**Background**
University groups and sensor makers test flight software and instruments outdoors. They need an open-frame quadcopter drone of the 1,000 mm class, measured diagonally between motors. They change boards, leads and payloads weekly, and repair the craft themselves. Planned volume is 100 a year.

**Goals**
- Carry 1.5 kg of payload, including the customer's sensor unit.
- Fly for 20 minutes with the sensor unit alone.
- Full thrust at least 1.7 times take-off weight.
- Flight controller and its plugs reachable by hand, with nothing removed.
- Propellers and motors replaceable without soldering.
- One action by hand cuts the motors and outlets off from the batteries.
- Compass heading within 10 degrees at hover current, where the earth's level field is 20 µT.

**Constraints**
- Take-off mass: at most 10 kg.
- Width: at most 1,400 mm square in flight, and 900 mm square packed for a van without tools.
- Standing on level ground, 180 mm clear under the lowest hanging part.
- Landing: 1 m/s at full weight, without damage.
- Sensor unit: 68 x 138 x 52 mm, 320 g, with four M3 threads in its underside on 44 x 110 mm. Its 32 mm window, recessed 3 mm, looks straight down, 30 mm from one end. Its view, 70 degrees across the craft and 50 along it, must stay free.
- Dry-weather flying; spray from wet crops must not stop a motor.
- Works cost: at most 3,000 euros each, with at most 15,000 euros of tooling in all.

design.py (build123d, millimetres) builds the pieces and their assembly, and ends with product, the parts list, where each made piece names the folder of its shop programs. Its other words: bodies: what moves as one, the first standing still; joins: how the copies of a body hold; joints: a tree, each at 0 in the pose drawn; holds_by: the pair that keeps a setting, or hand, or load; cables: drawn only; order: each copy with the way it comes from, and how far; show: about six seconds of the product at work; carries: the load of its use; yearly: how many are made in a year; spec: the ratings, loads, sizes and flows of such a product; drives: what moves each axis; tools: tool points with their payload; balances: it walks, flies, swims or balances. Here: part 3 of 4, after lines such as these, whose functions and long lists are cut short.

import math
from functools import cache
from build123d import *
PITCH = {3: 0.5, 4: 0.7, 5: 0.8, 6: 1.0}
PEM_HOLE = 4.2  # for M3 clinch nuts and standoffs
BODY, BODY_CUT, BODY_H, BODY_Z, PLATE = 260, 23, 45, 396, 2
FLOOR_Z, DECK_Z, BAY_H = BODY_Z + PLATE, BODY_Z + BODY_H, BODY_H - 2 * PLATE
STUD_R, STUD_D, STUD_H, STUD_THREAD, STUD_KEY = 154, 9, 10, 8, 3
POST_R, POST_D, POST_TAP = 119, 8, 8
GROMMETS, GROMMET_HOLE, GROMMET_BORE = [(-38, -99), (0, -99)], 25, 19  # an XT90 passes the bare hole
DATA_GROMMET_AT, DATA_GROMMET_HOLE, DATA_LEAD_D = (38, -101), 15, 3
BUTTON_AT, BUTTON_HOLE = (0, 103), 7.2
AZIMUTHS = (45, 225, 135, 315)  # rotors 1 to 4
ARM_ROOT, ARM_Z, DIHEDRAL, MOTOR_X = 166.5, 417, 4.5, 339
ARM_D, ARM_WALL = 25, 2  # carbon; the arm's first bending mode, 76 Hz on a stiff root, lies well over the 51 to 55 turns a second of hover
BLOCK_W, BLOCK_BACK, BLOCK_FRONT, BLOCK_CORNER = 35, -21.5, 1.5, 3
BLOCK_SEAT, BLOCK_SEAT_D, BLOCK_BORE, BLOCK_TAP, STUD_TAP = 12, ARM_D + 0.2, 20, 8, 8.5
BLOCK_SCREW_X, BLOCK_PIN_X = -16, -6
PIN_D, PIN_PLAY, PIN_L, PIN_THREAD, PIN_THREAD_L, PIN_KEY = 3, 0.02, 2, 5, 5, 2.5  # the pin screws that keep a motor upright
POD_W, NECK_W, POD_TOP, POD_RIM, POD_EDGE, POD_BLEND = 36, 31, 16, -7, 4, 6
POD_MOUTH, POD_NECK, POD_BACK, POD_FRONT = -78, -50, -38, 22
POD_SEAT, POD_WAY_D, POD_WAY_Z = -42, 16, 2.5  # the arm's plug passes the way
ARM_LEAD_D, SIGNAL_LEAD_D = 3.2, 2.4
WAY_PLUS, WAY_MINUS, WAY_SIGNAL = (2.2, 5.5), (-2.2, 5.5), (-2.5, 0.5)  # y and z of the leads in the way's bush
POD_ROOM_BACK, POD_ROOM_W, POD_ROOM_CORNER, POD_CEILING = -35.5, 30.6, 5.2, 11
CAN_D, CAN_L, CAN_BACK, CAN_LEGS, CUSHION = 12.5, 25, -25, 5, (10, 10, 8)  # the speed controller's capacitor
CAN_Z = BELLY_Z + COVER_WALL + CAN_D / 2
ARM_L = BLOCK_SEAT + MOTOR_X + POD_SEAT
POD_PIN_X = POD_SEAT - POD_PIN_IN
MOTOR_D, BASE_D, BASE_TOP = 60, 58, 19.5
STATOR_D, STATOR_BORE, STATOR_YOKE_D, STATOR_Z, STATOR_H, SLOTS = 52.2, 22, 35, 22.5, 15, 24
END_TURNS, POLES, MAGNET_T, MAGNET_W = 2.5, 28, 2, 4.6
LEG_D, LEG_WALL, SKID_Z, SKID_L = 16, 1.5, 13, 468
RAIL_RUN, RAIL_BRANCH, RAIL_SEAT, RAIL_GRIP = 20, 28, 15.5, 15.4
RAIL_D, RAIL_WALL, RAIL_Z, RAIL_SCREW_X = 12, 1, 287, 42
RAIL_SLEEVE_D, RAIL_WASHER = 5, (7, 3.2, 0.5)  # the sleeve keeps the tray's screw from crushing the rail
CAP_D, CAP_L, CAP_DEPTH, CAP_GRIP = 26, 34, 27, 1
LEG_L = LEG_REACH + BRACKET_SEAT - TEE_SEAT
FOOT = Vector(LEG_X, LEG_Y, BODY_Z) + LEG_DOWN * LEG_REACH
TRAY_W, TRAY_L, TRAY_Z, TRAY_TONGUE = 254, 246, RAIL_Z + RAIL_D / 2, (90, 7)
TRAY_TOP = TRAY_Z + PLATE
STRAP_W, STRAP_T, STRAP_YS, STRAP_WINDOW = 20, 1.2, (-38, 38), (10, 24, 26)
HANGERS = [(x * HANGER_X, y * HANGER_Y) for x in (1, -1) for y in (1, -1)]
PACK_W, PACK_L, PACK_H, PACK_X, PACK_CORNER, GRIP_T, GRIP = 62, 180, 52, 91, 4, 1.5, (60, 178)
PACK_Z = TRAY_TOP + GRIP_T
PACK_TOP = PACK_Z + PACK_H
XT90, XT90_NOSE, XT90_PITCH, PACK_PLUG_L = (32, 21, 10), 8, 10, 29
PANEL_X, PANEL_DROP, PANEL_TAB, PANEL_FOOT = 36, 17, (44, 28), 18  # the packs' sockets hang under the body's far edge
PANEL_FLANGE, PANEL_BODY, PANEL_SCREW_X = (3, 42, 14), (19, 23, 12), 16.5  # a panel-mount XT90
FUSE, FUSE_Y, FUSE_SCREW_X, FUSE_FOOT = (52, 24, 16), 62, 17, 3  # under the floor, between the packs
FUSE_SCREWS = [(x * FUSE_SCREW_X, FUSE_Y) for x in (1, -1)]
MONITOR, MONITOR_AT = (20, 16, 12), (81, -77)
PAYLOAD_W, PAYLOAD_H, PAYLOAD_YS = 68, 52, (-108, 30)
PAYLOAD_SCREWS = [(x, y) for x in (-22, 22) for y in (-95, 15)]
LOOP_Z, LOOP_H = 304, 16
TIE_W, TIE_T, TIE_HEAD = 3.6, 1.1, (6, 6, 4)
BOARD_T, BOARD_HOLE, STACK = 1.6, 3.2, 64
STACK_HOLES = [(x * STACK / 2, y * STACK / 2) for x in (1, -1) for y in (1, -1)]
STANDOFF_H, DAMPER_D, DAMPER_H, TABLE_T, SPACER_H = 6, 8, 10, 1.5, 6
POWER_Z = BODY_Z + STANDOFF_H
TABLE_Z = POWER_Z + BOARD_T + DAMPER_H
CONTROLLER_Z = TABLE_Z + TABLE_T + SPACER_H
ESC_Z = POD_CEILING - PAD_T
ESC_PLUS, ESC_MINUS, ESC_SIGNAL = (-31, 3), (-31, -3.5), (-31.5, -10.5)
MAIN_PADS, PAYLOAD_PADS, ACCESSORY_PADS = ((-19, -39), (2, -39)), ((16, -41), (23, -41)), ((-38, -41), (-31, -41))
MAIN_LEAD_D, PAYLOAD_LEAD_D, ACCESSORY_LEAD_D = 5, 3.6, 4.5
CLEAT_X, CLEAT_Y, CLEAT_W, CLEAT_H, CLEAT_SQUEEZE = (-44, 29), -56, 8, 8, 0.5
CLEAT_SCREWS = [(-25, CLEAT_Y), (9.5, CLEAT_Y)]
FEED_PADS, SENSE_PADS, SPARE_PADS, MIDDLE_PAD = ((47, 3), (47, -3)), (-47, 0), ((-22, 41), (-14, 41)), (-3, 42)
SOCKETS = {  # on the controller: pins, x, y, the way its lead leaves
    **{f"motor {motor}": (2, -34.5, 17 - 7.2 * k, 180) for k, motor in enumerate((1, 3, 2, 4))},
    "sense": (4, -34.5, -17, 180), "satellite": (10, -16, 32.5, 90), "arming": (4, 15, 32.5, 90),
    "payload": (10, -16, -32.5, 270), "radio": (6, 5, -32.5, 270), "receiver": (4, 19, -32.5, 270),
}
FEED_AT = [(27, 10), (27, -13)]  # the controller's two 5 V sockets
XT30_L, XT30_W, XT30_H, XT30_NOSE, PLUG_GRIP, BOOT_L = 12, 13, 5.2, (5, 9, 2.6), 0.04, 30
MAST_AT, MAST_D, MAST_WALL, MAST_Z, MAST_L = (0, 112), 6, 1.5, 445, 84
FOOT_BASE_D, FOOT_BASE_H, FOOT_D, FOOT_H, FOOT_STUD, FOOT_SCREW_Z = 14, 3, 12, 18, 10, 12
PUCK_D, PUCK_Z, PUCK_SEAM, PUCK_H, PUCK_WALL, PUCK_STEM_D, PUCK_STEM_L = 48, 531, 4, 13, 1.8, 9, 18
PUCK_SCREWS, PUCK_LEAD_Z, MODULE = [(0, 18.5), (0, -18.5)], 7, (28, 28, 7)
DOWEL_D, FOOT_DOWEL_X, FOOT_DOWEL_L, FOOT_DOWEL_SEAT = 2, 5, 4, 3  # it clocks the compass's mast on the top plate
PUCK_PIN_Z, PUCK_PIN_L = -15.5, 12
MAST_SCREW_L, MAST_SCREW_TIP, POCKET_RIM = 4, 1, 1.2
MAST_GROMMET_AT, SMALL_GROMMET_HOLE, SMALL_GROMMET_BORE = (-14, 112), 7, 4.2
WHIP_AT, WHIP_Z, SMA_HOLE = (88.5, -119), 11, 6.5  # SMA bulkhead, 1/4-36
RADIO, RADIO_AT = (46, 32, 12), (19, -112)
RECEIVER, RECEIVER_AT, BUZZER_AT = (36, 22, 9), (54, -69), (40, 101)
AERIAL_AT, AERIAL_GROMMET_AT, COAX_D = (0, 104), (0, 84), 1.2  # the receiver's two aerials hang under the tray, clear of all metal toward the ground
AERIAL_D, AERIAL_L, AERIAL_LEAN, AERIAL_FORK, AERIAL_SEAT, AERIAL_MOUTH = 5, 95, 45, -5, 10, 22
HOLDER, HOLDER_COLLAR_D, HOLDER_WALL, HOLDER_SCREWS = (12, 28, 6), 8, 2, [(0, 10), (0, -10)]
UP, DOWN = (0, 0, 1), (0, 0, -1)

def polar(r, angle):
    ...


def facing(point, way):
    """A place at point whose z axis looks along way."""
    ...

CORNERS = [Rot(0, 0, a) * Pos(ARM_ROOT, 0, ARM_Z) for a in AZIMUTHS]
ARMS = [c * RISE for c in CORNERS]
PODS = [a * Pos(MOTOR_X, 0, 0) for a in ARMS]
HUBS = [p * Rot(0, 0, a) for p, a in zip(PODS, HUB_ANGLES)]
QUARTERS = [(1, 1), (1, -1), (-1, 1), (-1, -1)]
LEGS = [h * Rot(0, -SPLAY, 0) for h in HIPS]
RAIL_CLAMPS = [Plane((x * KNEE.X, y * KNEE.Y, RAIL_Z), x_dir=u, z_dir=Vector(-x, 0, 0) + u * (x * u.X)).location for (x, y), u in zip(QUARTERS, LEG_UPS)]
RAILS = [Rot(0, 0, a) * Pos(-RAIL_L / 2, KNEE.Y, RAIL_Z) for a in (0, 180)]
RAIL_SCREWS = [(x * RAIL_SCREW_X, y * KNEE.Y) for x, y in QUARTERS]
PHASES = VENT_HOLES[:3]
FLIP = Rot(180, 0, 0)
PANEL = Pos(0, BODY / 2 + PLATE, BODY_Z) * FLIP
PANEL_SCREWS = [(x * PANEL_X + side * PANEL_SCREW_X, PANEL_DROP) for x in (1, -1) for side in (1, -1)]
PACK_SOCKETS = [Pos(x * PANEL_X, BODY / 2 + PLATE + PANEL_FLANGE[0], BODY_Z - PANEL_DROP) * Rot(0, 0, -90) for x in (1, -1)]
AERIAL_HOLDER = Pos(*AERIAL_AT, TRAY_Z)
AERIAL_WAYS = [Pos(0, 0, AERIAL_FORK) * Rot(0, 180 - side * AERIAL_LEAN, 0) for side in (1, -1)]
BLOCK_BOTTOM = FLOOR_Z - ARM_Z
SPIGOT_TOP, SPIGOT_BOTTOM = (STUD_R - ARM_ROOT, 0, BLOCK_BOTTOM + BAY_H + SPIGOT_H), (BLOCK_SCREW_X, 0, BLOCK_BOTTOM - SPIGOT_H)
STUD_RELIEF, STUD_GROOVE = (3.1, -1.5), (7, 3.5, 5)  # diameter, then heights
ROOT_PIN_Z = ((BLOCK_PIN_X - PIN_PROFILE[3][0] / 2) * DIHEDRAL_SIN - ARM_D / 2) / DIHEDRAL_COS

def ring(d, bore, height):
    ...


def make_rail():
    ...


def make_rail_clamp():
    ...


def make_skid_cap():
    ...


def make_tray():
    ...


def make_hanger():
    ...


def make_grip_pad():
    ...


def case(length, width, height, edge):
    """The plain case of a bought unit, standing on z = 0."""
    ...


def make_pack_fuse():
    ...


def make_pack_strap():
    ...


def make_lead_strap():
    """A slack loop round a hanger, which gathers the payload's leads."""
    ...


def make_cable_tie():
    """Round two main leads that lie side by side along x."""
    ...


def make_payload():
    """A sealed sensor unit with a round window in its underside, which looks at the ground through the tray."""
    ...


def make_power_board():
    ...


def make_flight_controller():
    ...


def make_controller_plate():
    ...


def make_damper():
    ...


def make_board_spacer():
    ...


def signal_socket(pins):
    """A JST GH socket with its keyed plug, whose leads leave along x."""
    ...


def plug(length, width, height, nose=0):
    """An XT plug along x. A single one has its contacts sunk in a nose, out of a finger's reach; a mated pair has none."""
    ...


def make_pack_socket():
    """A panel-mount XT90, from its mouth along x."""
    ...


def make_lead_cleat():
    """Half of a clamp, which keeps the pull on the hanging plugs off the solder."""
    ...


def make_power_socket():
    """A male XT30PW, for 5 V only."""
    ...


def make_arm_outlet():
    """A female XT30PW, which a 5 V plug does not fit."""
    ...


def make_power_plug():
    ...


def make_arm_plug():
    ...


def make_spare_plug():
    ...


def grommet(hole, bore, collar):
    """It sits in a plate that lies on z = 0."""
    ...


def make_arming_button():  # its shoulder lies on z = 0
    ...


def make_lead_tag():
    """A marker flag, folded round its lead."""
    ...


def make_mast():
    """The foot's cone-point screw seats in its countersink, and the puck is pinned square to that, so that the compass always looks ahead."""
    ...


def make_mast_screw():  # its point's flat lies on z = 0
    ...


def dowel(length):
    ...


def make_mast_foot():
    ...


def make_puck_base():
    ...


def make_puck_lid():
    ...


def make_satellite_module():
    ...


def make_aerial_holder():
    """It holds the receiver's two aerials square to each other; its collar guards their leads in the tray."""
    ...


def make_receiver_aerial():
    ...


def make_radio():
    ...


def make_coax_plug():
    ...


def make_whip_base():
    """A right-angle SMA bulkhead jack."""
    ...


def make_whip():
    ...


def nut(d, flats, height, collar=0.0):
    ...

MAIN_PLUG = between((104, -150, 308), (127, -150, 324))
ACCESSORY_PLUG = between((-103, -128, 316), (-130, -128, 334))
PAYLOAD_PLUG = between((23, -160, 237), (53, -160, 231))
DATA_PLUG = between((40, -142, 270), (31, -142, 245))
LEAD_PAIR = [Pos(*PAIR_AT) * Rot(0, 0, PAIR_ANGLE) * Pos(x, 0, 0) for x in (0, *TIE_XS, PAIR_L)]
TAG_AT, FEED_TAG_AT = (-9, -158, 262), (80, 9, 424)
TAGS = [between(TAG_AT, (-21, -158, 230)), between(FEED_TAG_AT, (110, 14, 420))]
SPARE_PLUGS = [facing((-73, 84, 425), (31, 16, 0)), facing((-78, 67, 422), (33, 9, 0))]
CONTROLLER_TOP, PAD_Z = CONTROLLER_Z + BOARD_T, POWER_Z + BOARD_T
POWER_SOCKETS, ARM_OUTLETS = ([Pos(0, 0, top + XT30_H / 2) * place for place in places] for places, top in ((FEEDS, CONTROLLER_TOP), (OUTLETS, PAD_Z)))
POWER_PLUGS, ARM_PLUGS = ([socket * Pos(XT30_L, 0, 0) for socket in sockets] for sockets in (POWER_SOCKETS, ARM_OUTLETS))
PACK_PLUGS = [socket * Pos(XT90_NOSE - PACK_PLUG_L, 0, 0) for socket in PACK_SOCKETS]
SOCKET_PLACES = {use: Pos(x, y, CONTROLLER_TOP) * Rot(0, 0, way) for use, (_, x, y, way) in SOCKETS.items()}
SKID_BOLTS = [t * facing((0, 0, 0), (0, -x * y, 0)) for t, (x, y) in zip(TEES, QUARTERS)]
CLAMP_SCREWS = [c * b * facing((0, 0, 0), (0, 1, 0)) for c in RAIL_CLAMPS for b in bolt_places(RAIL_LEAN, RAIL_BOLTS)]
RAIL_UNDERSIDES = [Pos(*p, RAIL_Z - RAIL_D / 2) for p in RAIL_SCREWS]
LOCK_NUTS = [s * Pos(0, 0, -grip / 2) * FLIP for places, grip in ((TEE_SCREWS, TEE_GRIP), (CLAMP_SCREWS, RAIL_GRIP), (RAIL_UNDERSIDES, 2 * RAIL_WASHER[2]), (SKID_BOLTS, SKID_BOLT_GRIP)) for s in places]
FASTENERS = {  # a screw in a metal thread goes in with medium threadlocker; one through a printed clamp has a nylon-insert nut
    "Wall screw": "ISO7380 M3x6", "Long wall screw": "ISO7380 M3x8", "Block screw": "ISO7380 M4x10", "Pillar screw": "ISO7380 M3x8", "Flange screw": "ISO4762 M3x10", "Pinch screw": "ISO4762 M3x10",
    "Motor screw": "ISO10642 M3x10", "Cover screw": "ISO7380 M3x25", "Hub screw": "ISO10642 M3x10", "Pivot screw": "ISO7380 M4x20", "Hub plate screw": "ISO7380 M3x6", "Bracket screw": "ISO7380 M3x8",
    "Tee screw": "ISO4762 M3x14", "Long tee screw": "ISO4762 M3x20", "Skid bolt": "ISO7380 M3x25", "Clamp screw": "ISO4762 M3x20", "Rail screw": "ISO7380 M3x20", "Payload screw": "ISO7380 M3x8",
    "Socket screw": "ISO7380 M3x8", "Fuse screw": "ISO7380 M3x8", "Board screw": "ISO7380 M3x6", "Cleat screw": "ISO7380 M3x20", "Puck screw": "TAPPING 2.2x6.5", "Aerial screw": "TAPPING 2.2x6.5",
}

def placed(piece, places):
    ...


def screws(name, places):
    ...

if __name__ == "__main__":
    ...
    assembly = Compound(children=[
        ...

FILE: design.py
        *placed(make_skid_cap(), [facing((x * FOOT.X, y * (SKID_L / 2 - CAP_DEPTH), SKID_Z), (0, y, 0)) for x, y in QUARTERS]),  # Skid cap
        *placed(make_rail_clamp(), RAIL_CLAMPS),  # Rail clamp
        *screws("Clamp screw", [s * Pos(0, 0, RAIL_GRIP / 2) for s in CLAMP_SCREWS]),  # Clamp screw
        *placed(make_rail(), RAILS),  # Rail
        *screws("Rail screw", [Pos(*p, TRAY_TOP) for p in RAIL_SCREWS]),  # Rail screw
        *placed(ring(RAIL_SLEEVE_D, RAIL_WASHER[1], RAIL_D), RAIL_UNDERSIDES),  # Rail sleeve
        *placed(ring(*RAIL_WASHER), [p * FLIP for p in RAIL_UNDERSIDES]),  # Rail washer
        *placed(nut(3, 5.5, 2.4, 1.6), LOCK_NUTS),  # Lock nut
        Pos(0, 0, TRAY_Z) * make_tray(),  # Tray-1
        *placed(make_hanger(), [Pos(*p, TRAY_TOP) for p in HANGERS]),  # Hanger
        *placed(make_grip_pad(), [Pos(x * PACK_X, 0, TRAY_TOP) for x in (1, -1)]),  # Grip pad
        *placed(case(PACK_W, PACK_L, PACK_H, PACK_CORNER), [Pos(x * PACK_X, 0, PACK_Z) for x in (1, -1)]),  # Battery pack
        *placed(case(*MONITOR, 1), [Pos(x * MONITOR_AT[0], MONITOR_AT[1], PACK_TOP) for x in (1, -1)]),  # Cell monitor
        *placed(make_pack_socket(), PACK_SOCKETS),  # Pack socket
        *screws("Socket screw", [PANEL * facing((x, -PANEL_FLANGE[0], z), (0, -1, 0)) for x, z in PANEL_SCREWS]),  # Socket screw
        *placed(plug(PACK_PLUG_L, *XT90[1:], XT90_NOSE), PACK_PLUGS),  # Pack plug
        Pos(0, FUSE_Y, BODY_Z) * FLIP * make_pack_fuse(),  # Pack fuse-1
        *screws("Fuse screw", [Pos(*p, BODY_Z - FUSE_FOOT) * FLIP for p in FUSE_SCREWS]),  # Fuse screw
        *placed(make_pack_strap(), [Pos(x * PACK_X, y, TRAY_Z) for x in (1, -1) for y in STRAP_YS]),  # Pack strap
        Pos(*HANGERS[3], LOOP_Z) * make_lead_strap(),  # Lead strap-1
        Pos(0, 0, TRAY_TOP) * make_payload(),  # Payload unit-1
        *screws("Payload screw", [Pos(*p, TRAY_Z) * FLIP for p in PAYLOAD_SCREWS]),  # Payload screw
        *placed(ring(PEM_HOLE, 3, STANDOFF_H), [Pos(*p, BODY_Z) for p in STACK_HOLES]),  # Standoff
        Pos(0, 0, POWER_Z) * make_power_board(),  # Power board-1
        *placed(make_lead_cleat(), [Pos(0, CLEAT_Y, FLOOR_Z + CLEAT_H) * turn for turn in (Location(), FLIP)]),  # Lead cleat
        *screws("Cleat screw", [Pos(*p, FLOOR_Z + 2 * CLEAT_H) for p in CLEAT_SCREWS]),  # Cleat screw
        *placed(make_damper(), [Pos(*p, POWER_Z + BOARD_T) for p in STACK_HOLES]),  # Damper
        Pos(0, 0, TABLE_Z) * make_controller_plate(),  # Controller plate-1
        *placed(make_board_spacer(), [Pos(*p, TABLE_Z + TABLE_T) for p in STACK_HOLES]),  # Board spacer
        Pos(0, 0, CONTROLLER_Z) * make_flight_controller(),  # Flight controller-1
        *screws("Board screw", [Pos(*p, CONTROLLER_TOP) for p in STACK_HOLES]),  # Board screw
        *placed(signal_socket(10), [SOCKET_PLACES[use] for use in SOCKETS if SOCKETS[use][0] == 10]),  # Wide socket
        *placed(signal_socket(6), [SOCKET_PLACES[use] for use in SOCKETS if SOCKETS[use][0] == 6]),  # Radio socket
        *placed(signal_socket(4), [SOCKET_PLACES[use] for use in SOCKETS if SOCKETS[use][0] == 4]),  # Narrow socket
        *placed(signal_socket(2), [SOCKET_PLACES[use] for use in SOCKETS if SOCKETS[use][0] == 2]),  # Motor socket
        *placed(make_power_socket(), POWER_SOCKETS),  # Power socket
        *placed(make_power_plug(), POWER_PLUGS),  # Power plug
        *placed(make_arm_outlet(), ARM_OUTLETS),  # Arm outlet
        *placed(make_arm_plug(), ARM_PLUGS),  # Arm plug
        Pos(*RECEIVER_AT, FLOOR_Z) * case(*RECEIVER, 1),  # Receiver-1

        Pos(*AERIAL_GROMMET_AT, BODY_Z) * grommet(SMALL_GROMMET_HOLE, SMALL_GROMMET_BORE, 2),  # Aerial grommet-1
        AERIAL_HOLDER * make_aerial_holder(),  # Aerial holder-1
        *screws("Aerial screw", [AERIAL_HOLDER * Pos(*p, PLATE) for p in HOLDER_SCREWS]),  # Aerial screw
        *placed(make_receiver_aerial(), [AERIAL_HOLDER * w * Pos(0, 0, AERIAL_SEAT) for w in AERIAL_WAYS]),  # Receiver aerial
        Pos(*BUZZER_AT, FLOOR_Z) * ring(16, 2, 9),  # Buzzer-1
        Pos(*BUTTON_AT, FLOOR_Z) * FLIP * make_arming_button(),  # Arming button-1
        Pos(*BUTTON_AT, BODY_Z) * FLIP * nut(7, 10, 1.8),  # Button nut-1
        *placed(grommet(GROMMET_HOLE, GROMMET_BORE, 2), [Pos(*p, BODY_Z) for p in GROMMETS]),  # Floor grommet
        Pos(*DATA_GROMMET_AT, BODY_Z) * grommet(DATA_GROMMET_HOLE, DATA_LEAD_D, 3),  # Data grommet-1
        Pos(*MAST_GROMMET_AT, DECK_Z - PLATE) * grommet(SMALL_GROMMET_HOLE, SMALL_GROMMET_BORE, 9),  # Mast grommet-1
        Pos(*MAST_AT, DECK_Z) * make_mast_foot(),  # Mast foot-1
        Pos(*MAST_AT, DECK_Z - PLATE) * FLIP * nut(6, 10, 5.2, 1.8),  # Mast nut-1
        Pos(MAST_AT[0] + FOOT_DOWEL_X, MAST_AT[1], DECK_Z - PLATE + 0.2) * dowel(FOOT_DOWEL_L),  # Foot dowel-1
        Pos(*MAST_AT, DECK_Z + FOOT_SCREW_Z) * facing((0, (MAST_D - 3 + MAST_SCREW_TIP) / 2, 0), (0, 1, 0)) * make_mast_screw(),  # Mast screw-1
        Pos(*MAST_AT, PUCK_Z + PUCK_PIN_Z) * facing((-PUCK_PIN_L / 2, 0, 0), (1, 0, 0)) * dowel(PUCK_PIN_L),  # Puck pin-1
        Pos(*MAST_AT, MAST_Z) * Rot(0, -90, 0) * make_mast(),  # Mast-1
        Pos(*MAST_AT, PUCK_Z) * make_puck_base(),  # Puck base-1
        Pos(*MAST_AT, PUCK_Z + 2) * make_satellite_module(),  # Satellite module-1
        Pos(*MAST_AT, PUCK_Z) * make_puck_lid(),  # Puck lid-1
        *screws("Puck screw", [Pos(*MAST_AT, PUCK_Z) * Pos(*p) * FLIP for p in PUCK_SCREWS]),  # Puck screw
        Pos(*RADIO_AT, DECK_Z) * make_radio(),  # Radio-1
        facing((RADIO_AT[0] + RADIO[0] / 2 + 6, RADIO_AT[1], DECK_Z + RADIO[2] / 2), (1, 0, 0)) * make_coax_plug(),  # Coax plug-1
        Pos(*WHIP_AT, DECK_Z) * make_whip_base(),  # Whip base-1
        Pos(*WHIP_AT, DECK_Z - PLATE) * FLIP * nut(6.35, 8, 2),  # Whip nut-1
        Pos(*WHIP_AT, DECK_Z + WHIP_Z) * make_whip(),  # Whip-1
        MAIN_PLUG * plug(*XT90),  # Main plug-1
        ACCESSORY_PLUG * plug(*XT90, XT90_NOSE),  # Accessory plug-1
        PAYLOAD_PLUG * plug(30, 17, 9, 8),  # Payload plug-1
        DATA_PLUG * plug(26, 12, 8, 6),  # Data plug-1
        *placed(make_lead_tag(), TAGS),  # Lead tag
        *placed(make_cable_tie(), LEAD_PAIR[1:-1]),  # Cable tie
        *placed(make_spare_plug(), SPARE_PLUGS),  # Spare plug
    ])


def at(place, *point):
    return [round(v, 3) for v in (place * Pos(*point)).position]


def way(place, *direction):
    return [round(v, 5) for v in (place * Pos(*direction)).position - place.position]


def some(name, group, size=1):
    """The copies of one arm, leg or rotor; groups count from 0."""
    return [f"{name}-{group * size + k + 1}" for k in range(size)]


def one(name, k):
    return f"{name}-{k + 1}"


def put(copies, direction=None, travel=40, place=Location(), **more):
    step = {"put": [copies] if isinstance(copies, str) else copies, **more}
    return {**step, "from": way(place, *direction), "travel": travel} if direction else step


def made(name, material, finish, **more):
    return {name: {"folder": name.lower().replace(" ", "_"), "material": material, "finish": finish, **more}}


def bought(name, what, finish, material=None, grams=None, **more):
    return {name: {"bought": what, "finish": finish, **({"material": material, "grams": grams} if material else {}), **more}}


def thread(male, d, start, end, pitch=None):
    return {"male": male, "d": d, "pitch": pitch or PITCH[d], "from": list(start), "to": list(end)}


def lead(d, colour, *points, first=None, last=None):
    """A cable through points of the frame; first and last are its directions at the ends."""
    points = [Vector(*p) for p in points]
    legs = [(b - a).normalized() for a, b in zip(points, points[1:])]
    ways = [Vector(*first) if first else legs[0], *(a + b for a, b in zip(legs, legs[1:])), Vector(*last) if last else legs[-1]]
    return {"d": d, "finish": colour, "through": [["frame", [round(v, 2) for v in p], [round(v, 3) for v in w.normalized()]] for p, w in zip(points, ways)]}


SHEET, BAR, NYLON = "aluminium 5052-H32", "aluminium 6061-T6", "PA12"
BLACK, GREY, DARK = "#2b2c2f anodised", "#3a3b3f anodised", "#232426 plastic"
RED, NIGHT, ORANGE, YELLOW, WHITE = "#c8321e rubber", "black rubber", "#ee7a22 rubber", "#f2b134 plastic", "#efeae0 plastic"
CARBON, CARBON_DENSITY, SMA_PITCH = "#303134 plastic", 1.55, 0.706
PIECES = {}
for entry in [
    *[made(name, SHEET, GREY) for name in ("Bottom plate", "Top plate", "Side wall")],
    *[made(name, SHEET, BLACK) for name in ("Tray", "Controller plate", "Socket bracket")],
    *[made(name, BAR, BLACK) for name in ("Deck post", "Arm socket", "Motor base", "Bell", "Hub", "Hub plate", "Leg bracket", "Rail", "Hanger", "Mast", "Mast foot")],
    *[made(name, NYLON, DARK) for name in ("Pod cover", "Skid tee", "Rail clamp", "Lead cleat", "Puck base", "Puck lid", "Aerial holder")],
    *[made(name, "PA6-GF30", "#45464b plastic") for name in ("Blade anticlockwise", "Blade clockwise")],
    *[made(name, "FR4", "#26282a plastic") for name in ("Speed controller", "Power board", "Flight controller")],  # lacquered, with their sockets masked
    *[made(name, "silicone", "black rubber") for name in ("Thermal pad", "Grip pad")],  # the thermal pad's sheet is ceramic-filled
    *[made(name, "foam", "black rubber") for name in ("Pod gasket", "Capacitor cushion")],
    made("Corner block", BAR, BLACK, threads=[thread(False, 4, SPIGOT_TOP, Vector(SPIGOT_TOP) - (0, 0, STUD_TAP)), thread(False, PIN_THREAD, (BLOCK_PIN_X, 0, BLOCK_BOTTOM), (BLOCK_PIN_X, 0, ROOT_PIN_Z))]),
    made("Pod housing", BAR, BLACK, threads=[thread(False, PIN_THREAD, (POD_PIN_X, 0, POD_TOP), (POD_PIN_X, 0, ARM_D / 2))]),
    *[made(name, "stainless steel 303", "stainless steel", folder="pin_screw", threads=[thread(True, PIN_THREAD, (0, 0, 0), (0, 0, PIN_THREAD_L))]) for name in ("Root pin screw", "Pod pin screw")],
    made("Pivot bush", "stainless steel 303", "stainless steel"), made("Pivot shim", "stainless steel 304", "stainless steel"),
    made("Corner stud", BAR, "#8e1c22 anodised", threads=[thread(True, 4, (0, 0, STUD_RELIEF[1]), (0, 0, -STUD_THREAD))]),
    made("Pod lens", "acrylic", "#e8e8e8 plastic"), made("Bearing spacer", BAR, "aluminium"), made("Motor shaft", "stainless steel 420", "stainless steel"),
    made("Shaft shim", "brass C260", "brass"), made("Flux ring", "mild steel S235", "#2b2c2f paint"), made("Blade washer", "PTFE", "#303030 plastic"), made("Skid cap", "rubber EPDM", "black rubber"),
    *[bought(name, size, "stainless steel" if name in ("Flange screw", "Pivot screw", "Hub plate screw", "Board screw") else "blackened steel") for name, size in FASTENERS.items()],
    *[bought(name, f"roll-wrapped carbon tube {d} x {d - 2 * wall:g}, ground, {length:.0f} long", CARBON, "carbon fibre", round(CARBON_DENSITY * math.pi * (d - wall) * wall * length / 1000))
      for name, d, wall, length in (("Arm tube", ARM_D, ARM_WALL, ARM_L), ("Leg", LEG_D, LEG_WALL, LEG_L), ("Skid", LEG_D, LEG_WALL, SKID_L))],  # their maker cuts and drills them
    bought("Wave spring", "crest-to-crest wave spring 8.5 x 12, 65 N at 1.7 mm, free 4.3 mm, solid 1 mm", "stainless steel", "stainless steel 304", 0.25),
    bought("Foot dowel", f"ISO2338 {DOWEL_D}x{FOOT_DOWEL_L}", "steel"), bought("Puck pin", f"ISO2338 {DOWEL_D}x{PUCK_PIN_L}", "blackened steel"),
    bought("Mast screw", "cone-point set screw M3 x 4, ISO 4027", "blackened steel", "steel", 0.15, threads=[thread(True, 3, (0, 0, 1), (0, 0, MAST_SCREW_L))]),
    bought("Preload spring", "bearing preload wave spring 8.2 x 10, 25 N at 1.2 mm, free 2.4 mm, solid 0.7 mm", "stainless steel", "stainless steel 304", 0.1),
    bought("Clinch nut", "CLINCH M3", "zinc steel"), bought("Standoff", "STANDOFF M3x6", "zinc steel"), bought("Lock nut", "ISO10511 M3", "blackened steel"), bought("Mast nut", "ISO7040 M6", "zinc steel"),
    bought("Hub washer", "large washer 3.2 x 9 x 0.8, ISO 7093", "stainless steel", "stainless steel 304", 0.35), bought("Rail washer", "ISO7089 M3", "blackened steel"), bought("Shaft clip", "DIN6799 6", "blackened steel"),
    bought("Arming button", "push button switch 7 mm, 1 A", "brass", "brass", 4, threads=[thread(True, 7, (0, 0, 0), (0, 0, 6), 0.75)]),
    bought("Button nut", "panel nut M7 x 0.75", "zinc steel", "steel", 0.5, threads=[thread(False, 7, (0, 0, 0), (0, 0, 1.8), 0.75)]),
    bought("Bearing outer ring", "BEARING 688", "steel"), bought("Bearing inner ring", "BEARING 688", "steel"),
    bought("Stator core", "wound motor stator 52 x 15, 24 slots, 125 rpm/V, 44 V 16 A", "#3a3d3a paint", "steel", 122),
    bought("Stator winding", "wound motor stator 52 x 15, 24 slots, 125 rpm/V, 44 V 16 A", "copper", "copper", 48),
    bought("Magnet set", "rotor magnet set, 28 arcs N42SH 15 x 4.6 x 2 on a spacer comb", "nickel", "steel", 29),
    bought("Capacitor", "low-ESR electrolytic capacitor 330 uF 80 V 105 C, 12.5 x 25", DARK, "aluminium", 4.5),
    *[bought(name, "press-fit PTFE feed-through terminal with a gold-plated 2 mm pin, 25 A", *kind) for name, *kind in (("Lead sleeve", WHITE, "PTFE", 0.25), ("Phase pin", "brass", "brass", 0.4))],
    bought("Phase socket", "gold-plated 2 mm bullet socket 25 A", "brass", "brass", 0.2), bought("Lead bush", "split sealing insert 16 mm for three leads", "black rubber", "rubber", 1.3),
    bought("Battery pack", "lithium-polymer battery pack 6S 22.2 V 8 Ah 25C with thermistor", "#17181a plastic", "plastic", 1150),
    bought("Cell monitor", "6S cell voltage and temperature alarm", "#9a9a98 plastic", "plastic", 8),
    bought("Pack plug", "XT90 plug 90 A", YELLOW, "plastic", 7), bought("Pack socket", "XT90E panel-mount socket 90 A", YELLOW, "plastic", 10),
    bought("Pack fuse", "bolt-down fuse 80 A 58 V in a screw-on holder", DARK, "plastic", 30),
    bought("Rail sleeve", "spacer sleeve 5 x 3.2 x 12", "aluminium", "aluminium", 0.4), bought("Data grommet", "split strain-relief grommet for a 15 mm hole and a 3 mm lead", "black rubber", "rubber", 1.5),
    bought("Pack strap", "hook-and-loop battery strap 20 mm", "black fabric", "fabric", 6), bought("Lead strap", "hook-and-loop cable strap 16 mm", "#2e2f31 fabric", "fabric", 4),
    bought("Payload unit", "sealed camera and rangefinder unit 5 V 2 W", "#1c2024 plastic", "plastic", 320, threads=[thread(False, 3, (*p, 0), (*p, 7)) for p in PAYLOAD_SCREWS]),
    bought("Damper", "vibration mount 8 x 10, M3 male and female", "#303030 plastic", "steel", 1.5, threads=[thread(True, 3, (0, 0, 0), (0, 0, -6)), thread(False, 3, (0, 0, DAMPER_H), (0, 0, DAMPER_H - 5))]),
    bought("Board spacer", "hexagon spacer M3 x 6, male and female", "brass", "brass", 1.1, threads=[thread(True, 3, (0, 0, 0), (0, 0, -5.5)), thread(False, 3, (0, 0, SPACER_H), (0, 0, 1))]),
    *[bought(name, f"JST GH connector, {pins} pins, socket with its plug", WHITE, "plastic", 0.1 * pins) for name, pins in (("Wide socket", 10), ("Radio socket", 6), ("Narrow socket", 4), ("Motor socket", 2))],
    *[bought(name, f"XT30PW {sex} board socket 15 A, 30 A peak", "#e9c46a plastic", "plastic", 1.5) for name, sex in (("Power socket", "male"), ("Arm outlet", "female"))],
    *[bought(name, f"XT30 {sex} plug 15 A, 30 A peak, with boot", DARK, "plastic", 2.5) for name, sex in (("Power plug", "female"), ("Arm plug", "male"))],
    bought("Receiver aerial", "2.4 GHz sleeve dipole antenna on a thin coax with an MHF plug", DARK, "plastic", 3), bought("Aerial grommet", "rubber grommet for a 7 mm hole", "black rubber", "rubber", 0.3),
    bought("Receiver", "2.4 GHz control receiver module 5 V 0.3 W with kill channel", DARK, "plastic", 9), bought("Buzzer", "piezo buzzer 5 V 0.1 W", DARK, "plastic", 2),
    bought("Floor grommet", "rubber grommet for a 25 mm hole", "black rubber", "rubber", 1.5), bought("Mast grommet", "split rubber sleeve grommet for a 7 mm hole", "black rubber", "rubber", 0.6),
    bought("Satellite module", "GNSS receiver and compass module with patch antenna 5 V 0.3 W", "#b8a888 plastic", "ceramic", 18),
    bought("Radio", "telemetry radio module 915 MHz 5 V 1 W", "#2c2d30 plastic", "plastic", 28, threads=[thread(True, 6.35, (RADIO[0] / 2 + 4, 0, RADIO[2] / 2), (RADIO[0] / 2 + 12, 0, RADIO[2] / 2), SMA_PITCH)]),
    bought("Coax plug", "SMA cable plug", "brass", "brass", 3, threads=[thread(False, 6.35, (0, 0, 0), (0, 0, 6), SMA_PITCH)]),
    bought("Whip base", "SMA right-angle bulkhead jack", "brass", "brass", 8, threads=[thread(True, 6.35, (0, 0, 0), (0, 0, -6), SMA_PITCH), thread(True, 6.35, (0, 0, WHIP_Z), (0, 0, WHIP_Z + 5), SMA_PITCH)]),
    bought("Whip nut", "SMA bulkhead nut 1/4-36", "brass", "brass", 0.4, threads=[thread(False, 6.35, (0, 0, 0), (0, 0, 2), SMA_PITCH)]),
    bought("Whip", "whip antenna 915 MHz with SMA plug", DARK, "plastic", 20, threads=[thread(False, 6.35, (0, 0, 0), (0, 0, 6), SMA_PITCH)]),
    bought("Main plug", "XT90-S anti-spark plug and socket 90 A, mated", YELLOW, "plastic", 15),
    bought("Accessory plug", "XT90 socket 90 A", YELLOW, "plastic", 8),
    bought("Payload plug", "XT60 socket 60 A", YELLOW, "plastic", 5), bought("Data plug", "latching signal plug, 6 pins", "#3c3f42 plastic", "plastic", 2),
    bought("Lead tag", "cable marker tag", WHITE, "plastic", 0.2), bought("Spare plug", "insulated bullet socket 4 mm", DARK, "plastic", 3),
    bought("Cable tie", f"black nylon cable tie {TIE_W} x 100, trimmed", DARK, "plastic", 0.3),
]:
    PIECES.update(entry)

FOUR = range(4)
BLADE_COPIES = some("Blade anticlockwise", 0, 4) + some("Blade clockwise", 0, 4)
ROTOR_PIECES = {"Motor shaft": 1, "Preload spring": 1, "Shaft shim": 1, "Shaft clip": 1, "Bearing inner ring": 2, "Bell": 1, "Flux ring": 1, "Magnet set": 1, "Hub": 1, "Hub screw": 4,
                "Pivot bush": 2, "Blade washer": 4, "Pivot shim": 2, "Wave spring": 2, "Hub plate": 1, "Pivot screw": 2, "Hub washer": 1, "Hub plate screw": 1}
BLADE_NAMES = [f"blade {k + 1}{side}" for k in FOUR for side in "ab"]
SOCKET_COPIES = some("Wide socket", 0, 2) + ["Radio socket-1"] + some("Narrow socket", 0, 3) + some("Motor socket", 0, 4) + some("Power socket", 0, 2)
OUTLET_COPIES = some("Arm outlet", 0, 4)


def pod_steps(k):
    """A motor is built on the bench and screwed to its housing; the speed controller, with its leads on, plugs onto it.

    The glued bell is balanced to G2.5 on its shaft, with putty inside the ring's lip, before it goes into its bearings.
    The shaft enters the upper bearing while the lower seat is still open: a hollow anvil in that seat backs the inner ring, and guides the shaft against the magnets' pull.
    Spacer and lower bearing follow, under a sleeve that bears on both rings, with the base held by its flange and the shaft's head backed, so that no force passes through balls.
    """
    pod, hub = PODS[k], HUBS[k]
    bearing = lambda j: [one("Bearing outer ring", 2 * k + j), one("Bearing inner ring", 2 * k + j)]
    feed_through = lambda j: [one("Lead sleeve", 3 * k + j), one("Phase pin", 3 * k + j)]
    return [
        {"group": f"bell {k + 1}", "steps": [put(one("Flux ring", k)), put(one("Magnet set", k), UP, 30, pod), put(one("Bell", k), UP, 20, pod), put(one("Motor shaft", k), UP, 45, pod),
                                             put(one("Preload spring", k), DOWN, 30, pod)]},
        {"group": f"cover {k + 1}", "steps": [put(one("Pod cover", k)), put(one("Pod lens", k), (1, 0, 0), 10, pod)]},
        {"group": f"drive {k + 1}", "steps": [put(one("Speed controller", k)), put(some("Phase socket", k, 3) + [one("Capacitor cushion", k)], DOWN, 15, pod), put(one("Capacitor", k), DOWN, 15, pod)]},
        {"group": f"pod {k + 1}", "steps": [
            put(one("Motor base", k)), put(bearing(1), DOWN, 30, pod), *[put(feed_through(j), UP, 35, pod) for j in range(3)],
            put([one("Stator core", k), one("Stator winding", k)], UP, 30, pod), put(f"@bell {k + 1}", UP, 40, pod), put(one("Bearing spacer", k), DOWN, 30, pod), put(bearing(0), DOWN, 20, pod),
            put(one("Shaft shim", k), DOWN, 15, pod), put(one("Shaft clip", k), (-1, 0, 0), 40, hub), put(one("Pod housing", k), DOWN, 20, pod), put(some("Motor screw", k, 4), DOWN, 40, pod),
            put(one("Thermal pad", k), DOWN, 40, pod), put(f"@drive {k + 1}", DOWN, 40, pod), put(one("Lead bush", k), (-1, 0, 0), 50, pod),
            put(one("Pod gasket", k), DOWN, 20, pod), put(f"@cover {k + 1}", DOWN, 40, pod), put(some("Cover screw", k, 2), DOWN, 40, pod)]},
    ]


def arm_steps(k):
    """At each end the pin screw clocks the tube before the clamp is drawn shut; the flange is screwed down last, so that its slit can close."""
    arm = ARMS[k]
    return [put(one("Arm socket", k), (1, 0, 0), 20, arm), put(one("Arm tube", k), (1, 0, 0), 70, arm), put(one("Root pin screw", k), DOWN, 20), put(some("Pinch screw", k, 2), (0, 1, 0), 25, arm),
            put(some("Flange screw", k, 4), (1, 0, 0), 60, arm), *pod_steps(k), put(f"@pod {k + 1}", (1, 0, 0), 50, arm), put(one("Pod pin screw", k), UP, 40, arm),
            put(some("Pinch screw", 4 + k, 2), (0, 1, 0), 25, arm)]


def propeller_steps(k):
    """A propeller is built on the bench from a matched pair of blades, balanced on an arbor in its pilot to 3 g mm, and goes on and off whole."""
    pod, washers = PODS[k], some("Blade washer", k, 4)
    stack = (some("Pivot bush", k, 2), washers[::2], BLADE_COPIES[2 * k:2 * k + 2], washers[1::2], some("Pivot shim", k, 2), some("Wave spring", k, 2), one("Hub plate", k), some("Pivot screw", k, 2),
             one("Hub washer", k), one("Hub plate screw", k))
    return [{"group": f"propeller {k + 1}", "steps": [put(one("Hub", k)), *[put(copies, UP, 25, pod) for copies in stack]]}, put(f"@propeller {k + 1}", UP, 25, pod), put(some("Hub screw", k, 4), UP, 30, pod)]


def pinch_steps(bolts, nuts, place):
    return [put(nuts, DOWN, 15, place), put(bolts, UP, 30, place)]


def plug_steps(name, places):
    return [put(one(name, k), path=[way(place, 6, 0, 0), [0, 0, 45]]) for k, place in enumerate(places)]


ORDER = [
    put("Bottom plate-1"), put(some("Standoff", 0, 4) + some("Clinch nut", 4, 2), DOWN, 15), put([*some("Clinch nut", 5, 2), *some("Floor grommet", 0, 2), "Data grommet-1", "Aerial grommet-1"], UP, 15),
    put("Arming button-1", UP, 30), put(["Button nut-1", "Pack fuse-1"], DOWN, 20), put(some("Fuse screw", 0, 2), DOWN, 25),
    *[step for k in FOUR for step in ({"group": f"wall {k + 1}", "steps": [put(one("Side wall", k)), put(some("Clinch nut", k, 2), UP, 50)]}, put(f"@wall {k + 1}", UP, 50))],
    {"group": "panel", "steps": [put("Socket bracket-1"), put(some("Clinch nut", 3, 4), (0, -1, 0), 20)]}, put("@panel", DOWN, 30),
    put(some("Wall screw", 0, 6) + some("Long wall screw", 0, 2), DOWN, 35), put(some("Pack socket", 0, 2), (0, 1, 0), 25), put(some("Socket screw", 0, 4), (0, 1, 0), 15),
    put(some("Leg bracket", 0, 4), DOWN, 20), put(some("Bracket screw", 0, 16), UP, 60), put(some("Deck post", 0, 4), UP, 50), put(some("Pillar screw", 0, 4), DOWN, 60),
    put(some("Hanger", 0, 4), DOWN, 60), put(some("Pillar screw", 2, 4), UP, 60),
    {"group": "distribution", "steps": [put("Power board-1"), put(OUTLET_COPIES, UP, 10)]}, put("Lead cleat-1", UP, 50), put("@distribution", UP, 50), put(some("Damper", 0, 4), UP, 50),
    put("Lead cleat-2", UP, 50), put(some("Cleat screw", 0, 2), UP, 50), put("Controller plate-1", UP, 40), put(some("Board spacer", 0, 4), UP, 40),
    {"group": "controller", "steps": [put("Flight controller-1"), put(SOCKET_COPIES, UP, 10)]}, put("@controller", UP, 30), put(some("Board screw", 0, 4), UP, 30),
    put(["Receiver-1", "Buzzer-1"], UP, 50), put(some("Spare plug", 0, 2) + ["Lead tag-2"], UP, 30),
    {"group": "foot", "steps": [put("Mast foot-1"), put("Foot dowel-1", DOWN, 15)]},
    {"group": "deck", "steps": [
        put("Top plate-1"), put("@foot", UP, 20), put(["Mast grommet-1", "Whip base-1"], UP, 20), put(["Mast nut-1", "Whip nut-1"], DOWN, 15),
        {"group": "radio", "steps": [put("Radio-1"), put("Coax plug-1", (1, 0, 0), 15)]}, put("@radio", UP, 20)]},
    # The blocks stand loose on their lower spigots until the top plate has found the upper ones
    put(some("Corner block", 0, 4), UP, 50), put("@deck", UP, 30), put(some("Corner stud", 0, 4) + some("Pillar screw", 1, 4), UP, 25), put(some("Block screw", 0, 8), DOWN, 20),
    *[step for k in FOUR for step in arm_steps(k)], *plug_steps("Arm plug", ARM_PLUGS), *plug_steps("Power plug", POWER_PLUGS),
    {"group": "tray", "steps": [
        put("Tray-1"), put(some("Grip pad", 0, 2), UP, 50), put("Payload unit-1", UP, 50), put(some("Payload screw", 0, 4), DOWN, 15), put(some("Rail", 0, 2), DOWN, 15),
        put(some("Rail sleeve", 0, 4), DOWN, 20), put(some("Rail screw", 0, 4), UP, 70), put(some("Rail washer", 0, 4), DOWN, 15), put(some("Lock nut", 4, 4), DOWN, 15),
        put(some("Rail clamp", 0, 2), (1, 0, 0), 30), put(some("Rail clamp", 1, 2), (-1, 0, 0), 30), put("Aerial holder-1", DOWN, 15), put(some("Aerial screw", 0, 2), UP, 15)]},
    put("Lead strap-1", in_place="tied"), put("@tray", DOWN, 70), put(some("Pillar screw", 3, 4), DOWN, 25),
    *[step for k in FOUR for step in (put(one("Leg", k), DOWN, 150, LEGS[k]), put(one("Pinch screw", 16 + k), (0, 1, 0), 20, LEGS[k]),
                                      *pinch_steps(some("Clamp screw", k, 2), some("Lock nut", 4 + k, 2), CLAMP_SCREWS[2 * k]), put(one("Skid tee", k), DOWN, 40, LEGS[k]))],
    put(some("Skid", 0, 2), (0, -1, 0), 330),
    *[step for k in FOUR for step in pinch_steps([one(name, k) for name in ("Skid bolt", "Tee screw", "Long tee screw")], [*some("Lock nut", k, 2), one("Lock nut", 20 + k)], SKID_BOLTS[k])],
    put(["Skid cap-1", "Skid cap-3"], (0, 1, 0), 40), put(["Skid cap-2", "Skid cap-4"], (0, -1, 0), 40),
    *[put(one("Receiver aerial", k), UP, 20, place) for k, place in enumerate(AERIAL_WAYS)],
    {"group": "puck", "steps": [put("Puck base-1"), put("Satellite module-1", UP, 15), put("Puck lid-1", UP, 15), put(some("Puck screw", 0, 2), DOWN, 30), put("Mast-1", DOWN, 25), put("Puck pin-1", (1, 0, 0), 20)]},
    put("@puck", UP, 25), put("Mast screw-1", (0, 1, 0), 30), put("Whip-1", UP, 15),
    *[step for k in FOUR for step in propeller_steps(k)],
    *[step for k in range(2) for step in ({"group": f"pack {k + 1}", "steps": [put(one("Battery pack", k)), put(one("Cell monitor", k), UP, 10)]}, put(f"@pack {k + 1}", (0, 1, 0), 260))],
    put(some("Pack strap", 0, 4), in_place="threaded"), put(some("Pack plug", 0, 2), (0, 1, 0), 20),
    put(["Main plug-1", "Accessory plug-1", "Payload plug-1", "Data plug-1", "Lead tag-1"], (0, -1, 0), 60), put(some("Cable tie", 0, 2), in_place="tied"),
]


def socket_mouth(use, across=0):
    return at(SOCKET_PLACES[use], 5.5, across, 2.2)


def down_the_arm(k, side, offset, midway, gate, pad, d):
    """Past the deck post, through block, tube and the pod's bush to a pad of the speed controller; side is the side of the post, midway the height halfway along the tube."""
    (y, z), under = offset, ESC_Z - BOARD_T - d / 2
    end = [at(PODS[k], -31, -4.3, 1.6), at(PODS[k], -29.6, -8, 4.4)] if pad == ESC_SIGNAL else []
    return [at(CORNERS[k], POST_R - ARM_ROOT, side * 9 + y, z - 3), at(CORNERS[k], BLOCK_BACK - 1, side * 1.5 + y, z - 1.5), at(ARMS[k], 20, y, z), at(ARMS[k], 150, 0, midway),
            *[at(PODS[k], x, *gate) for x in (POD_MOUTH, POD_SEAT, POD_BACK, POD_ROOM_BACK)], *end, at(PODS[k], *pad, under)]


def arm_leads(k):
    """The plus contact of an arm's XT30 lies on the plug's -y side, and the speed controller's plus pad on +y, so the pair makes a half twist in the tube."""
    x, y = (round(math.copysign(1, v)) for v in polar(1, AZIMUTHS[k]))
    boot = ARM_PLUGS[QUARTERS.index((x, y))]
    return [
        *[lead(ARM_LEAD_D, colour, at(boot, BOOT_L, across, 0), (x * (96 - out), y * (26 + out), 407), (x * (100 - out), y * 42, 409), (x * (91 - out), y * 63, 413),
               *down_the_arm(k, -x * y, (across, 1.8), midway, gate, pad, ARM_LEAD_D), first=(x, 0, 0))
          for colour, across, midway, gate, pad in ((RED, -1.9, 7.5, WAY_PLUS, ESC_PLUS), (NIGHT, 1.9, 1, WAY_MINUS, ESC_MINUS)) for out in [across * x * y]],
        lead(SIGNAL_LEAD_D, ORANGE, socket_mouth(f"motor {k + 1}"), *SIGNAL_LOOPS[k], *down_the_arm(k, x * y, (0, -2.4), -2.4, WAY_SIGNAL, ESC_SIGNAL, SIGNAL_LEAD_D), first=(-1, 0, 0), last=way(PODS[k], -5, -5, 6)),
        *[lead(1.8, colour, at(PODS[k], *p, STATOR_Z - END_TURNS + 1), at(PODS[k], *p, BASE_TOP)) for p, colour in zip(PHASES, (RED, NIGHT, ORANGE))],
        *[lead(0.8, colour, at(PODS[k], CAN_BACK, side * CAN_LEGS / 2, CAN_Z), at(PODS[k], pad[0] + 2.2, side * CAN_LEGS / 2, CAN_Z + 3.8), at(PODS[k], pad[0] + 2.2, pad[1], ESC_Z - BOARD_T),
               first=way(PODS[k], -1, 0, 0), last=way(PODS[k], *UP)) for side, colour, pad in ((1, RED, ESC_PLUS), (-1, NIGHT, ESC_MINUS))],
    ]


def cleated(pad, d):
    """From a pad of the power board, straight through the cleat."""
    return [(*pad, PAD_Z + d / 2), *[(pad[0], CLEAT_Y + share * CLEAT_W, FLOOR_Z + CLEAT_H) for share in (0.5, -0.5, -0.9)]]


def pack_contact(x, side):
    """The back of a pack's socket; side is 1 for the outer contact."""
    return x * (PANEL_X + side * XT90_PITCH / 2), BODY / 2 + PLATE + PANEL_FLANGE[0] - PANEL_BODY[0], BODY_Z - PANEL_DROP


def paired(side):
    """A main lead's way through the cable ties; side is 1 for minus."""
    return [at(place, 0, side * MAIN_LEAD_D / 2, 0) for place in LEAD_PAIR]


def pack_lead(x, side):
    """From a pack's far end to its plug, with slack to pull it; side is 1 for the outer contact."""
    out, (_, back, z) = side * XT90_PITCH / 2, PACK_PLUGS[0].position
    loop = [(84 - out, PACK_L / 2, 335), (84 - out, 125, 337), (81 - out, 160, 347), (68 - 0.6 * out, 181 - 0.8 * out, 361), (46 + 0.6 * out, 179 - 0.8 * out, 375), (PANEL_X + out, back, z)]
    return lead(MAIN_LEAD_D, RED if x * side < 0 else NIGHT, *[(x * across, y, z) for across, y, z in loop], first=(0, 1, 0), last=(0, -1, 0))


def aerial_lead(side):
    """From the receiver along the floor, down through floor and tray, into an aerial."""
    (x, y), (_, down), (_, holder), apart = RECEIVER_AT, AERIAL_GROMMET_AT, AERIAL_AT, side * 0.7
    socket = AERIAL_HOLDER * AERIAL_WAYS[(1 - side) // 2]
    return lead(COAX_D, NIGHT, (x + 4 * side, y + RECEIVER[1] / 2, FLOOR_Z + 4), (60 + 2 * side, -44, 401), (63 + apart, -25, 400), (63 + apart, 30, 400), (52 + apart, 58 + apart, 400), (22, 80 - apart, 403),
                (7, down - apart, 407), *[(0, down - apart, BODY_Z + z) for z in (5, 1, -4)], (apart, 92, 350), *[(apart, holder, TRAY_Z + z) for z in (14, 4, -3)], at(socket, 0, 0, 4), at(socket, 0, 0, AERIAL_SEAT),
                first=(0, 1, 0))


SIGNAL_LOOPS = [
    [(-52, 20, 423), (-60, 36, 416), (-40, 56, 411), (21, 58, 411), (58, 68, 412)],
    [(-57, 7, 427), (-73, 22, 431), (-87, 14, 432), (-88, -12, 428), (-79, -38, 421), (-71, -63, 416)],
    [(-52, 12, 423), (-70, 20, 420), (-77, 42, 417), (-71, 66, 413)],
    [(-55, -3, 426), (-69, -3, 428), (-76, -14, 426), (-73, -32, 421), (-60, -52, 423), (-48, -61, 428), (-27, -72, 423), (20, -72, 415), (58, -76, 414)],
]
SPARE_LOOPS = [
    [(-31, 53, 410), (-52, 50, 421), (-74, 38, 427), (-91, 44, 426), (-91, 60, 423)],
    [(-22, 57, 418), (-46, 60, 430), (-74, 50, 433), (-89, 60, 431), (-86, 74, 427)],
]

# Supply: two 6S packs, each plugged into its own panel socket, in series through an 80 A fuse: 44.4 V, up to 35 A in hover. Pulling the main plug cuts all drives and outlets.
# There is no charging port: each pack comes out, and is charged alone on a balancing charger. Nothing cuts the packs off in flight: their monitors sound, and the controller,
# which reads each pack's voltage, lands when the weaker one is low. The lead from between the packs has its 100k resistor at the fuse's end, so a short of it draws nothing.
# 44.4 V: main plug, 10 AWG, shunt on the power board, then a 25 A fuse, an XT30 and 14 AWG to each speed controller, and three plugged phase leads to its motor.
# Each speed controller reads its own shunt and thermistor, and holds its motor to 16 A (1.2 N m, 64 A in all). The spare pair and the accessory plug are fused at 5 A each;
# a pair of diodes lets no current in by the accessory plug.
# 12 V 3 A: converter on the power board, fused, to the payload plug. 5 V 3 A: converter on the power board, by two plugs to the flight controller; they do not fit the arms' outlets.
# 3.3 V: regulators on the flight controller and in each pod, where a 12 V converter also feeds the gate driver and the position light.
# Signals: a throttle pair to each pod; the packs' volts and amps from the power board; a monitor on each pack's balance lead. The receiver has a 5 V fuse of its own,
# satellite module, radio and buzzer share another, and the payload unit and the data plug hang on a switch that limits them to 1 A.
# The arming button and the receiver's kill channel stop the motors; the buzzer shares the button's socket. The motors have no brakes and no encoders.
CABLES = [
    *[cable for k in FOUR for cable in arm_leads(k)],
    lead(MAIN_LEAD_D, RED, at(MAIN_PLUG, 0, -5, 0), (88, -152, 294), (66, -154, 292), (39, -154, 301), (12, -149, 325), (-14, -141, 352), (-35, -126, 371), (-42, -101, 396), (-40, -97, 408), (-29, -85, 413),
         *cleated(MAIN_PADS[0], MAIN_LEAD_D)[::-1], first=way(MAIN_PLUG, -1, 0, 0), last=(0, 1, 0)),
    lead(MAIN_LEAD_D, NIGHT, at(MAIN_PLUG, 0, 5, 0), (86, -150, 303), (67, -151, 299), (43, -148, 307), (17, -146, 333), (-10, -137, 358), (-28, -119, 373), (-35, -99, 401), (-11, -87, 414), *cleated(MAIN_PADS[1], MAIN_LEAD_D)[::-1],
         first=way(MAIN_PLUG, -1, 0, 0), last=(0, 1, 0)),
    # Minus lies on the keyed side of both halves of the main plug, so the packs' leads cross just behind it
    lead(MAIN_LEAD_D, RED, at(MAIN_PLUG, XT90[0], -5, 0), (143, -149, 335), (139, -137, 351), (128, -119, 358), (111, -98, 362), (96, -76, 369), (71, -56, 373), *paired(-1), (32, 75, 369), pack_contact(1, -1),
         first=way(MAIN_PLUG, 1, 0, 0), last=(0, 1, 0)),
    # Minus runs beside plus and then along the fuse, so that their fields cancel at the compass
    lead(MAIN_LEAD_D, NIGHT, at(MAIN_PLUG, XT90[0], 5, 0), (146, -135, 335), (135, -112, 323), (103, -116, 317), (84, -116, 335), (55, -111, 360), (38, -108, 368), (31, -99, 374), (32, -86, 377), (58, -59, 375),
         *paired(1), (21, 38, 375), (0, 44, 380), (-21, 52, 375), (-32, 75, 369), pack_contact(-1, -1), first=way(MAIN_PLUG, 1, 0, 0), last=(0, 1, 0)),
    *[lead(MAIN_LEAD_D, colour, pack_contact(x, 1), (x * 42, 82, 386), (x * 38, 67, 388), (x * FUSE[0] / 2, FUSE_Y, BODY_Z - FUSE[2] / 2), first=(0, -1, 0), last=(-x, 0, 0)) for x, colour in ((1, NIGHT), (-1, RED))],
    lead(1.2, ORANGE, (-14, FUSE_Y + FUSE[1] / 2, 386), (-11, 81, 385), (-4, 84, 387), *[(-1.3, AERIAL_GROMMET_AT[1], BODY_Z + z) for z in (-4, 1, 5)], (-2, 78, 407), (-3, 58, 406), (*MIDDLE_PAD, PAD_Z + 0.6),
         first=(0, 1, 0)),
    *[pack_lead(x, side) for x in (1, -1) for side in (1, -1)],
    *[aerial_lead(side) for side in (1, -1)],

    lead(ACCESSORY_LEAD_D, RED, at(ACCESSORY_PLUG, 0, -5, 0), (-85, -127, 319), (-73, -124, 336), (-73, -115, 355), (-62, -103, 376), (-46, -95, 389), (-43, -94, 399), (-42, -82, 409),
         *cleated(ACCESSORY_PADS[0], ACCESSORY_LEAD_D)[::-1], first=way(ACCESSORY_PLUG, -1, 0, 0), last=(0, 1, 0)),
    lead(ACCESSORY_LEAD_D, NIGHT, at(ACCESSORY_PLUG, 0, 5, 0), (-90, -128, 308), (-73, -123, 317), (-68, -115, 338), (-63, -105, 360), (-50, -96, 378), (-38, -93, 389), (-36.5, -93, 398), (-37, -89, 405), (-36, -78, 406),
         *cleated(ACCESSORY_PADS[1], ACCESSORY_LEAD_D)[::-1], first=way(ACCESSORY_PLUG, -1, 0, 0), last=(0, 1, 0)),
    *[lead(1.6, colour, (x * (112 + side), -PACK_L / 2, 339), (x * (112 + side), -103, 345), (x * 102, -111 - side, 355), (x * (87 - side), -103, 359), (x * (MONITOR_AT[0] - side), MONITOR_AT[1] - MONITOR[1] / 2, PACK_TOP + 8),
           first=(0, -1, 0), last=(0, 1, 0)) for x in (1, -1) for side, colour in ((1, RED), (-1, NIGHT))],
    lead(PAYLOAD_LEAD_D, RED, *cleated(PAYLOAD_PADS[0], PAYLOAD_LEAD_D), (6, -86, 408), (-3, -100, 397), (-16, -114, 360), (-30, -122, 322), (-23, -138, 298), (-17, -151, 282), TAG_AT, (4, -160, 245), at(PAYLOAD_PLUG, 0, -3.6, 0),
         first=(0, -1, 0), last=way(PAYLOAD_PLUG, 1, 0, 0)),
    lead(PAYLOAD_LEAD_D, NIGHT, *cleated(PAYLOAD_PADS[1], PAYLOAD_LEAD_D), (13, -87, 408), (4, -101, 397), (-10, -114, 360), (-24, -122, 322), (-18, -137, 300), (-13, -149, 285), (-6, -156, 267), (6, -160, 252), at(PAYLOAD_PLUG, 0, 3.6, 0),
         first=(0, -1, 0), last=way(PAYLOAD_PLUG, 1, 0, 0)),
    lead(DATA_LEAD_D, NIGHT, socket_mouth("payload", 3), (-13, -51, 425), (10, -74, 426), (35, -99, 420), *[(*DATA_GROMMET_AT, BODY_Z + z) for z in (8, 1, -6)], (40, -108, 344), (41, -134, 306), (41, -141, 286), at(DATA_PLUG, 0, 0, 0),
         first=(0, -1, 0), last=way(DATA_PLUG, 1, 0, 0)),
    lead(DATA_LEAD_D, RED, socket_mouth("payload", -3), (-20, -54, 425), (-14, -78, 423), (-1, -97, 413), (-2, -104, 395), (-1, -97, 370), (0, -90, TRAY_TOP + PAYLOAD_H), first=(0, -1, 0), last=DOWN),
    lead(3.6, NIGHT, socket_mouth("satellite"), (-16, 57, 425), (-15, 86, 414), (-14, 108, 419), (*MAST_GROMMET_AT, 438), (*MAST_GROMMET_AT, 450), (-18, 112, 469), (-25, 112, 490), (-32, 112, 511), (-35, 112, 526), (-31.5, 112, 535),
         (-23, 112, PUCK_Z + PUCK_LEAD_Z), (-MODULE[0] / 2 + 1.5, 112, PUCK_Z + PUCK_LEAD_Z), first=(0, 1, 0), last=(1, 0, 0)),
    lead(2.6, ORANGE, socket_mouth("radio"), (3, -52, 427), (-6, -78, 438), (-13, -98, 447), (-11, -108, 447), (RADIO_AT[0] - RADIO[0] / 2, RADIO_AT[1], 447), first=(0, -1, 0), last=(1, 0, 0)),
    lead(2.6, NIGHT, (RADIO_AT[0] + RADIO[0] / 2 + 19, RADIO_AT[1], DECK_Z + 6), (WHIP_AT[0] - 9, WHIP_AT[1], DECK_Z + 5), first=(1, 0, 0), last=(1, 0, 0)),
    lead(5.5, NIGHT, *[(WHIP_AT[0] - back, WHIP_AT[1], DECK_Z + 5) for back in (17, 9)]),  # the coax's boot
    lead(2.4, NIGHT, socket_mouth("receiver"), (21, -48, 425), (36, -60, 418), (46, -66, FLOOR_Z + RECEIVER[2]), first=(0, -1, 0)),
    lead(2.6, RED, socket_mouth("sense"), (-55, -24, 423), (-68, -23, 416), (-68, -7, 409), (-58, 0, 407), (*SENSE_PADS, PAD_Z + 1.3), first=(-1, 0, 0), last=(1, 0, 0)),
    *[lead(2, colour, socket_mouth("arming", across), (21 - across, 52 + across, 424), (40 - across, 63 + across, 425), (50 - 2 * across, 82, 425), (46 - 2 * across, 98, 421), (BUZZER_AT[0] - 3 * across, BUZZER_AT[1], FLOOR_Z + 9), first=(0, 1, 0), last=DOWN)
      for across, colour in ((-1.9, RED), (-0.6, "#7a1c16 rubber"))],
    *[lead(1.6, NIGHT, socket_mouth("arming", across), (12 - across, 56, 424), (4 + x, 84, 426), (x, 100, 424), (x, BUTTON_AT[1], FLOOR_Z + 15), first=(0, 1, 0), last=DOWN) for across, x in ((0.6, 2), (1.9, -2))],
    *[lead(2, colour, (x + XT30_L + BOOT_L, y + side, CONTROLLER_TOP + XT30_H / 2), (80, 0.8 * y + side, 424), (87, y / 2 + side, 420), (87, y / 3 + side, 411), (78, y / 4 + side, 406), (58, y / 8 + side, 406.4 + y / 9), (pad[0], pad[1] + y / 8, PAD_Z + 1.1),
           first=(1, 0, 0), last=(-1, 0, 0))
      for x, y in FEED_AT for side, colour, pad in ((1.3, RED, FEED_PADS[0]), (-1.3, NIGHT, FEED_PADS[1]))],
    *[lead(3.2, colour, (*pad, PAD_Z + 1.6), *bends, at(place, 0, 0, 0), first=(0, 1, 0), last=way(place, 0, 0, 1)) for pad, place, colour, bends in zip(SPARE_PADS, SPARE_PLUGS[::-1], (RED, NIGHT), SPARE_LOOPS)],
]

product = {
    "name": "Open-frame quadcopter, 1,000 mm",
    "yearly": 100,
    "pieces": PIECES,
    "bodies": {
        "frame": ["Bottom plate-1"],
        **{f"rotor {k + 1}": [copy for name, count in ROTOR_PIECES.items() for copy in some(name, k, count)] for k in FOUR},
        **{name: [copy] for name, copy in zip(BLADE_NAMES, BLADE_COPIES)},
    },
    "joins": [
        *[join for k in FOUR for join in (
            *[[copy, one("Side wall", k), "press"] for copy in some("Clinch nut", k, 2)], [one("Standoff", k), "Bottom plate-1", "press"],  # clinched
            [one("Arm tube", k), one("Arm socket", k), "clamp"], [one("Arm tube", k), one("Pod housing", k), "clamp"], [one("Pod lens", k), one("Pod cover", k), "glue"],
            *[[copy, one("Motor base", k), "press"] for copy in some("Lead sleeve", k, 3)], [one("Lead bush", k), one("Pod housing", k), "press"],
            *[[pin, sleeve, "press"] for pin, sleeve in zip(some("Phase pin", k, 3), some("Lead sleeve", k, 3))],
            *[[copy, one("Speed controller", k), "solder"] for copy in some("Phase socket", k, 3)],
            [one("Capacitor cushion", k), one("Speed controller", k), "glue"], [one("Capacitor", k), one("Capacitor cushion", k), "glue"],  # the foam is adhesive on both faces
            [one("Stator core", k), one("Motor base", k), "glue"], [one("Magnet set", k), one("Flux ring", k), "glue"], [one("Flux ring", k), one("Bell", k), "glue"], [one("Motor shaft", k), one("Bell", k), "press"],
            *[[copy, one("Motor base", k), "press"] for copy in some("Bearing outer ring", k, 2)],  # bored to N7 and drawn at nominal size
            *[[copy, one("Motor shaft", k), "press"] for copy in some("Bearing inner ring", k, 2)],  # ground to h5, a push fit on which the preload spring can shift them
            [one("Leg", k), one("Leg bracket", k), "clamp"], [one("Leg", k), one("Skid tee", k), "clamp"], [one("Skid", k // 2), one("Skid tee", k), "clamp"], [one("Skid cap", k), one("Skid", k // 2), "press"],
            [one("Leg", k), one("Rail clamp", k), "clamp"], [one("Rail", k % 2), one("Rail clamp", k), "clamp"])],
        *[[copy, "Bottom plate-1", "press"] for copy in some("Clinch nut", 2, 4)], *[[copy, "Socket bracket-1", "press"] for copy in some("Clinch nut", 3, 4)],  # clinched
        *[[copy, "Flight controller-1", "solder"] for copy in SOCKET_COPIES], *[[copy, "Power board-1", "solder"] for copy in OUTLET_COPIES],
        *[[one(lead_end, k), one(socket, k), "press"] for lead_end, socket, count in (("Power plug", "Power socket", 2), ("Arm plug", "Arm outlet", 4), ("Pack plug", "Pack socket", 2))
          for k in range(count)],  # held by their sprung contacts, and pulled by hand
        *[[one("Pack strap", k), one("Battery pack", k // 2), "tie"] for k in FOUR], *[[one("Pack strap", k), "Tray-1", "tie"] for k in FOUR], ["Lead strap-1", "Hanger-4", "tie"],  # hook and loop
        *[[one("Grip pad", k), "Tray-1", "glue"] for k in range(2)], ["Mast-1", "Puck base-1", "glue"], ["Puck pin-1", "Mast-1", "press"], ["Foot dowel-1", "Mast foot-1", "press"],
        *[[copy, "Aerial holder-1", "glue"] for copy in some("Receiver aerial", 0, 2)],
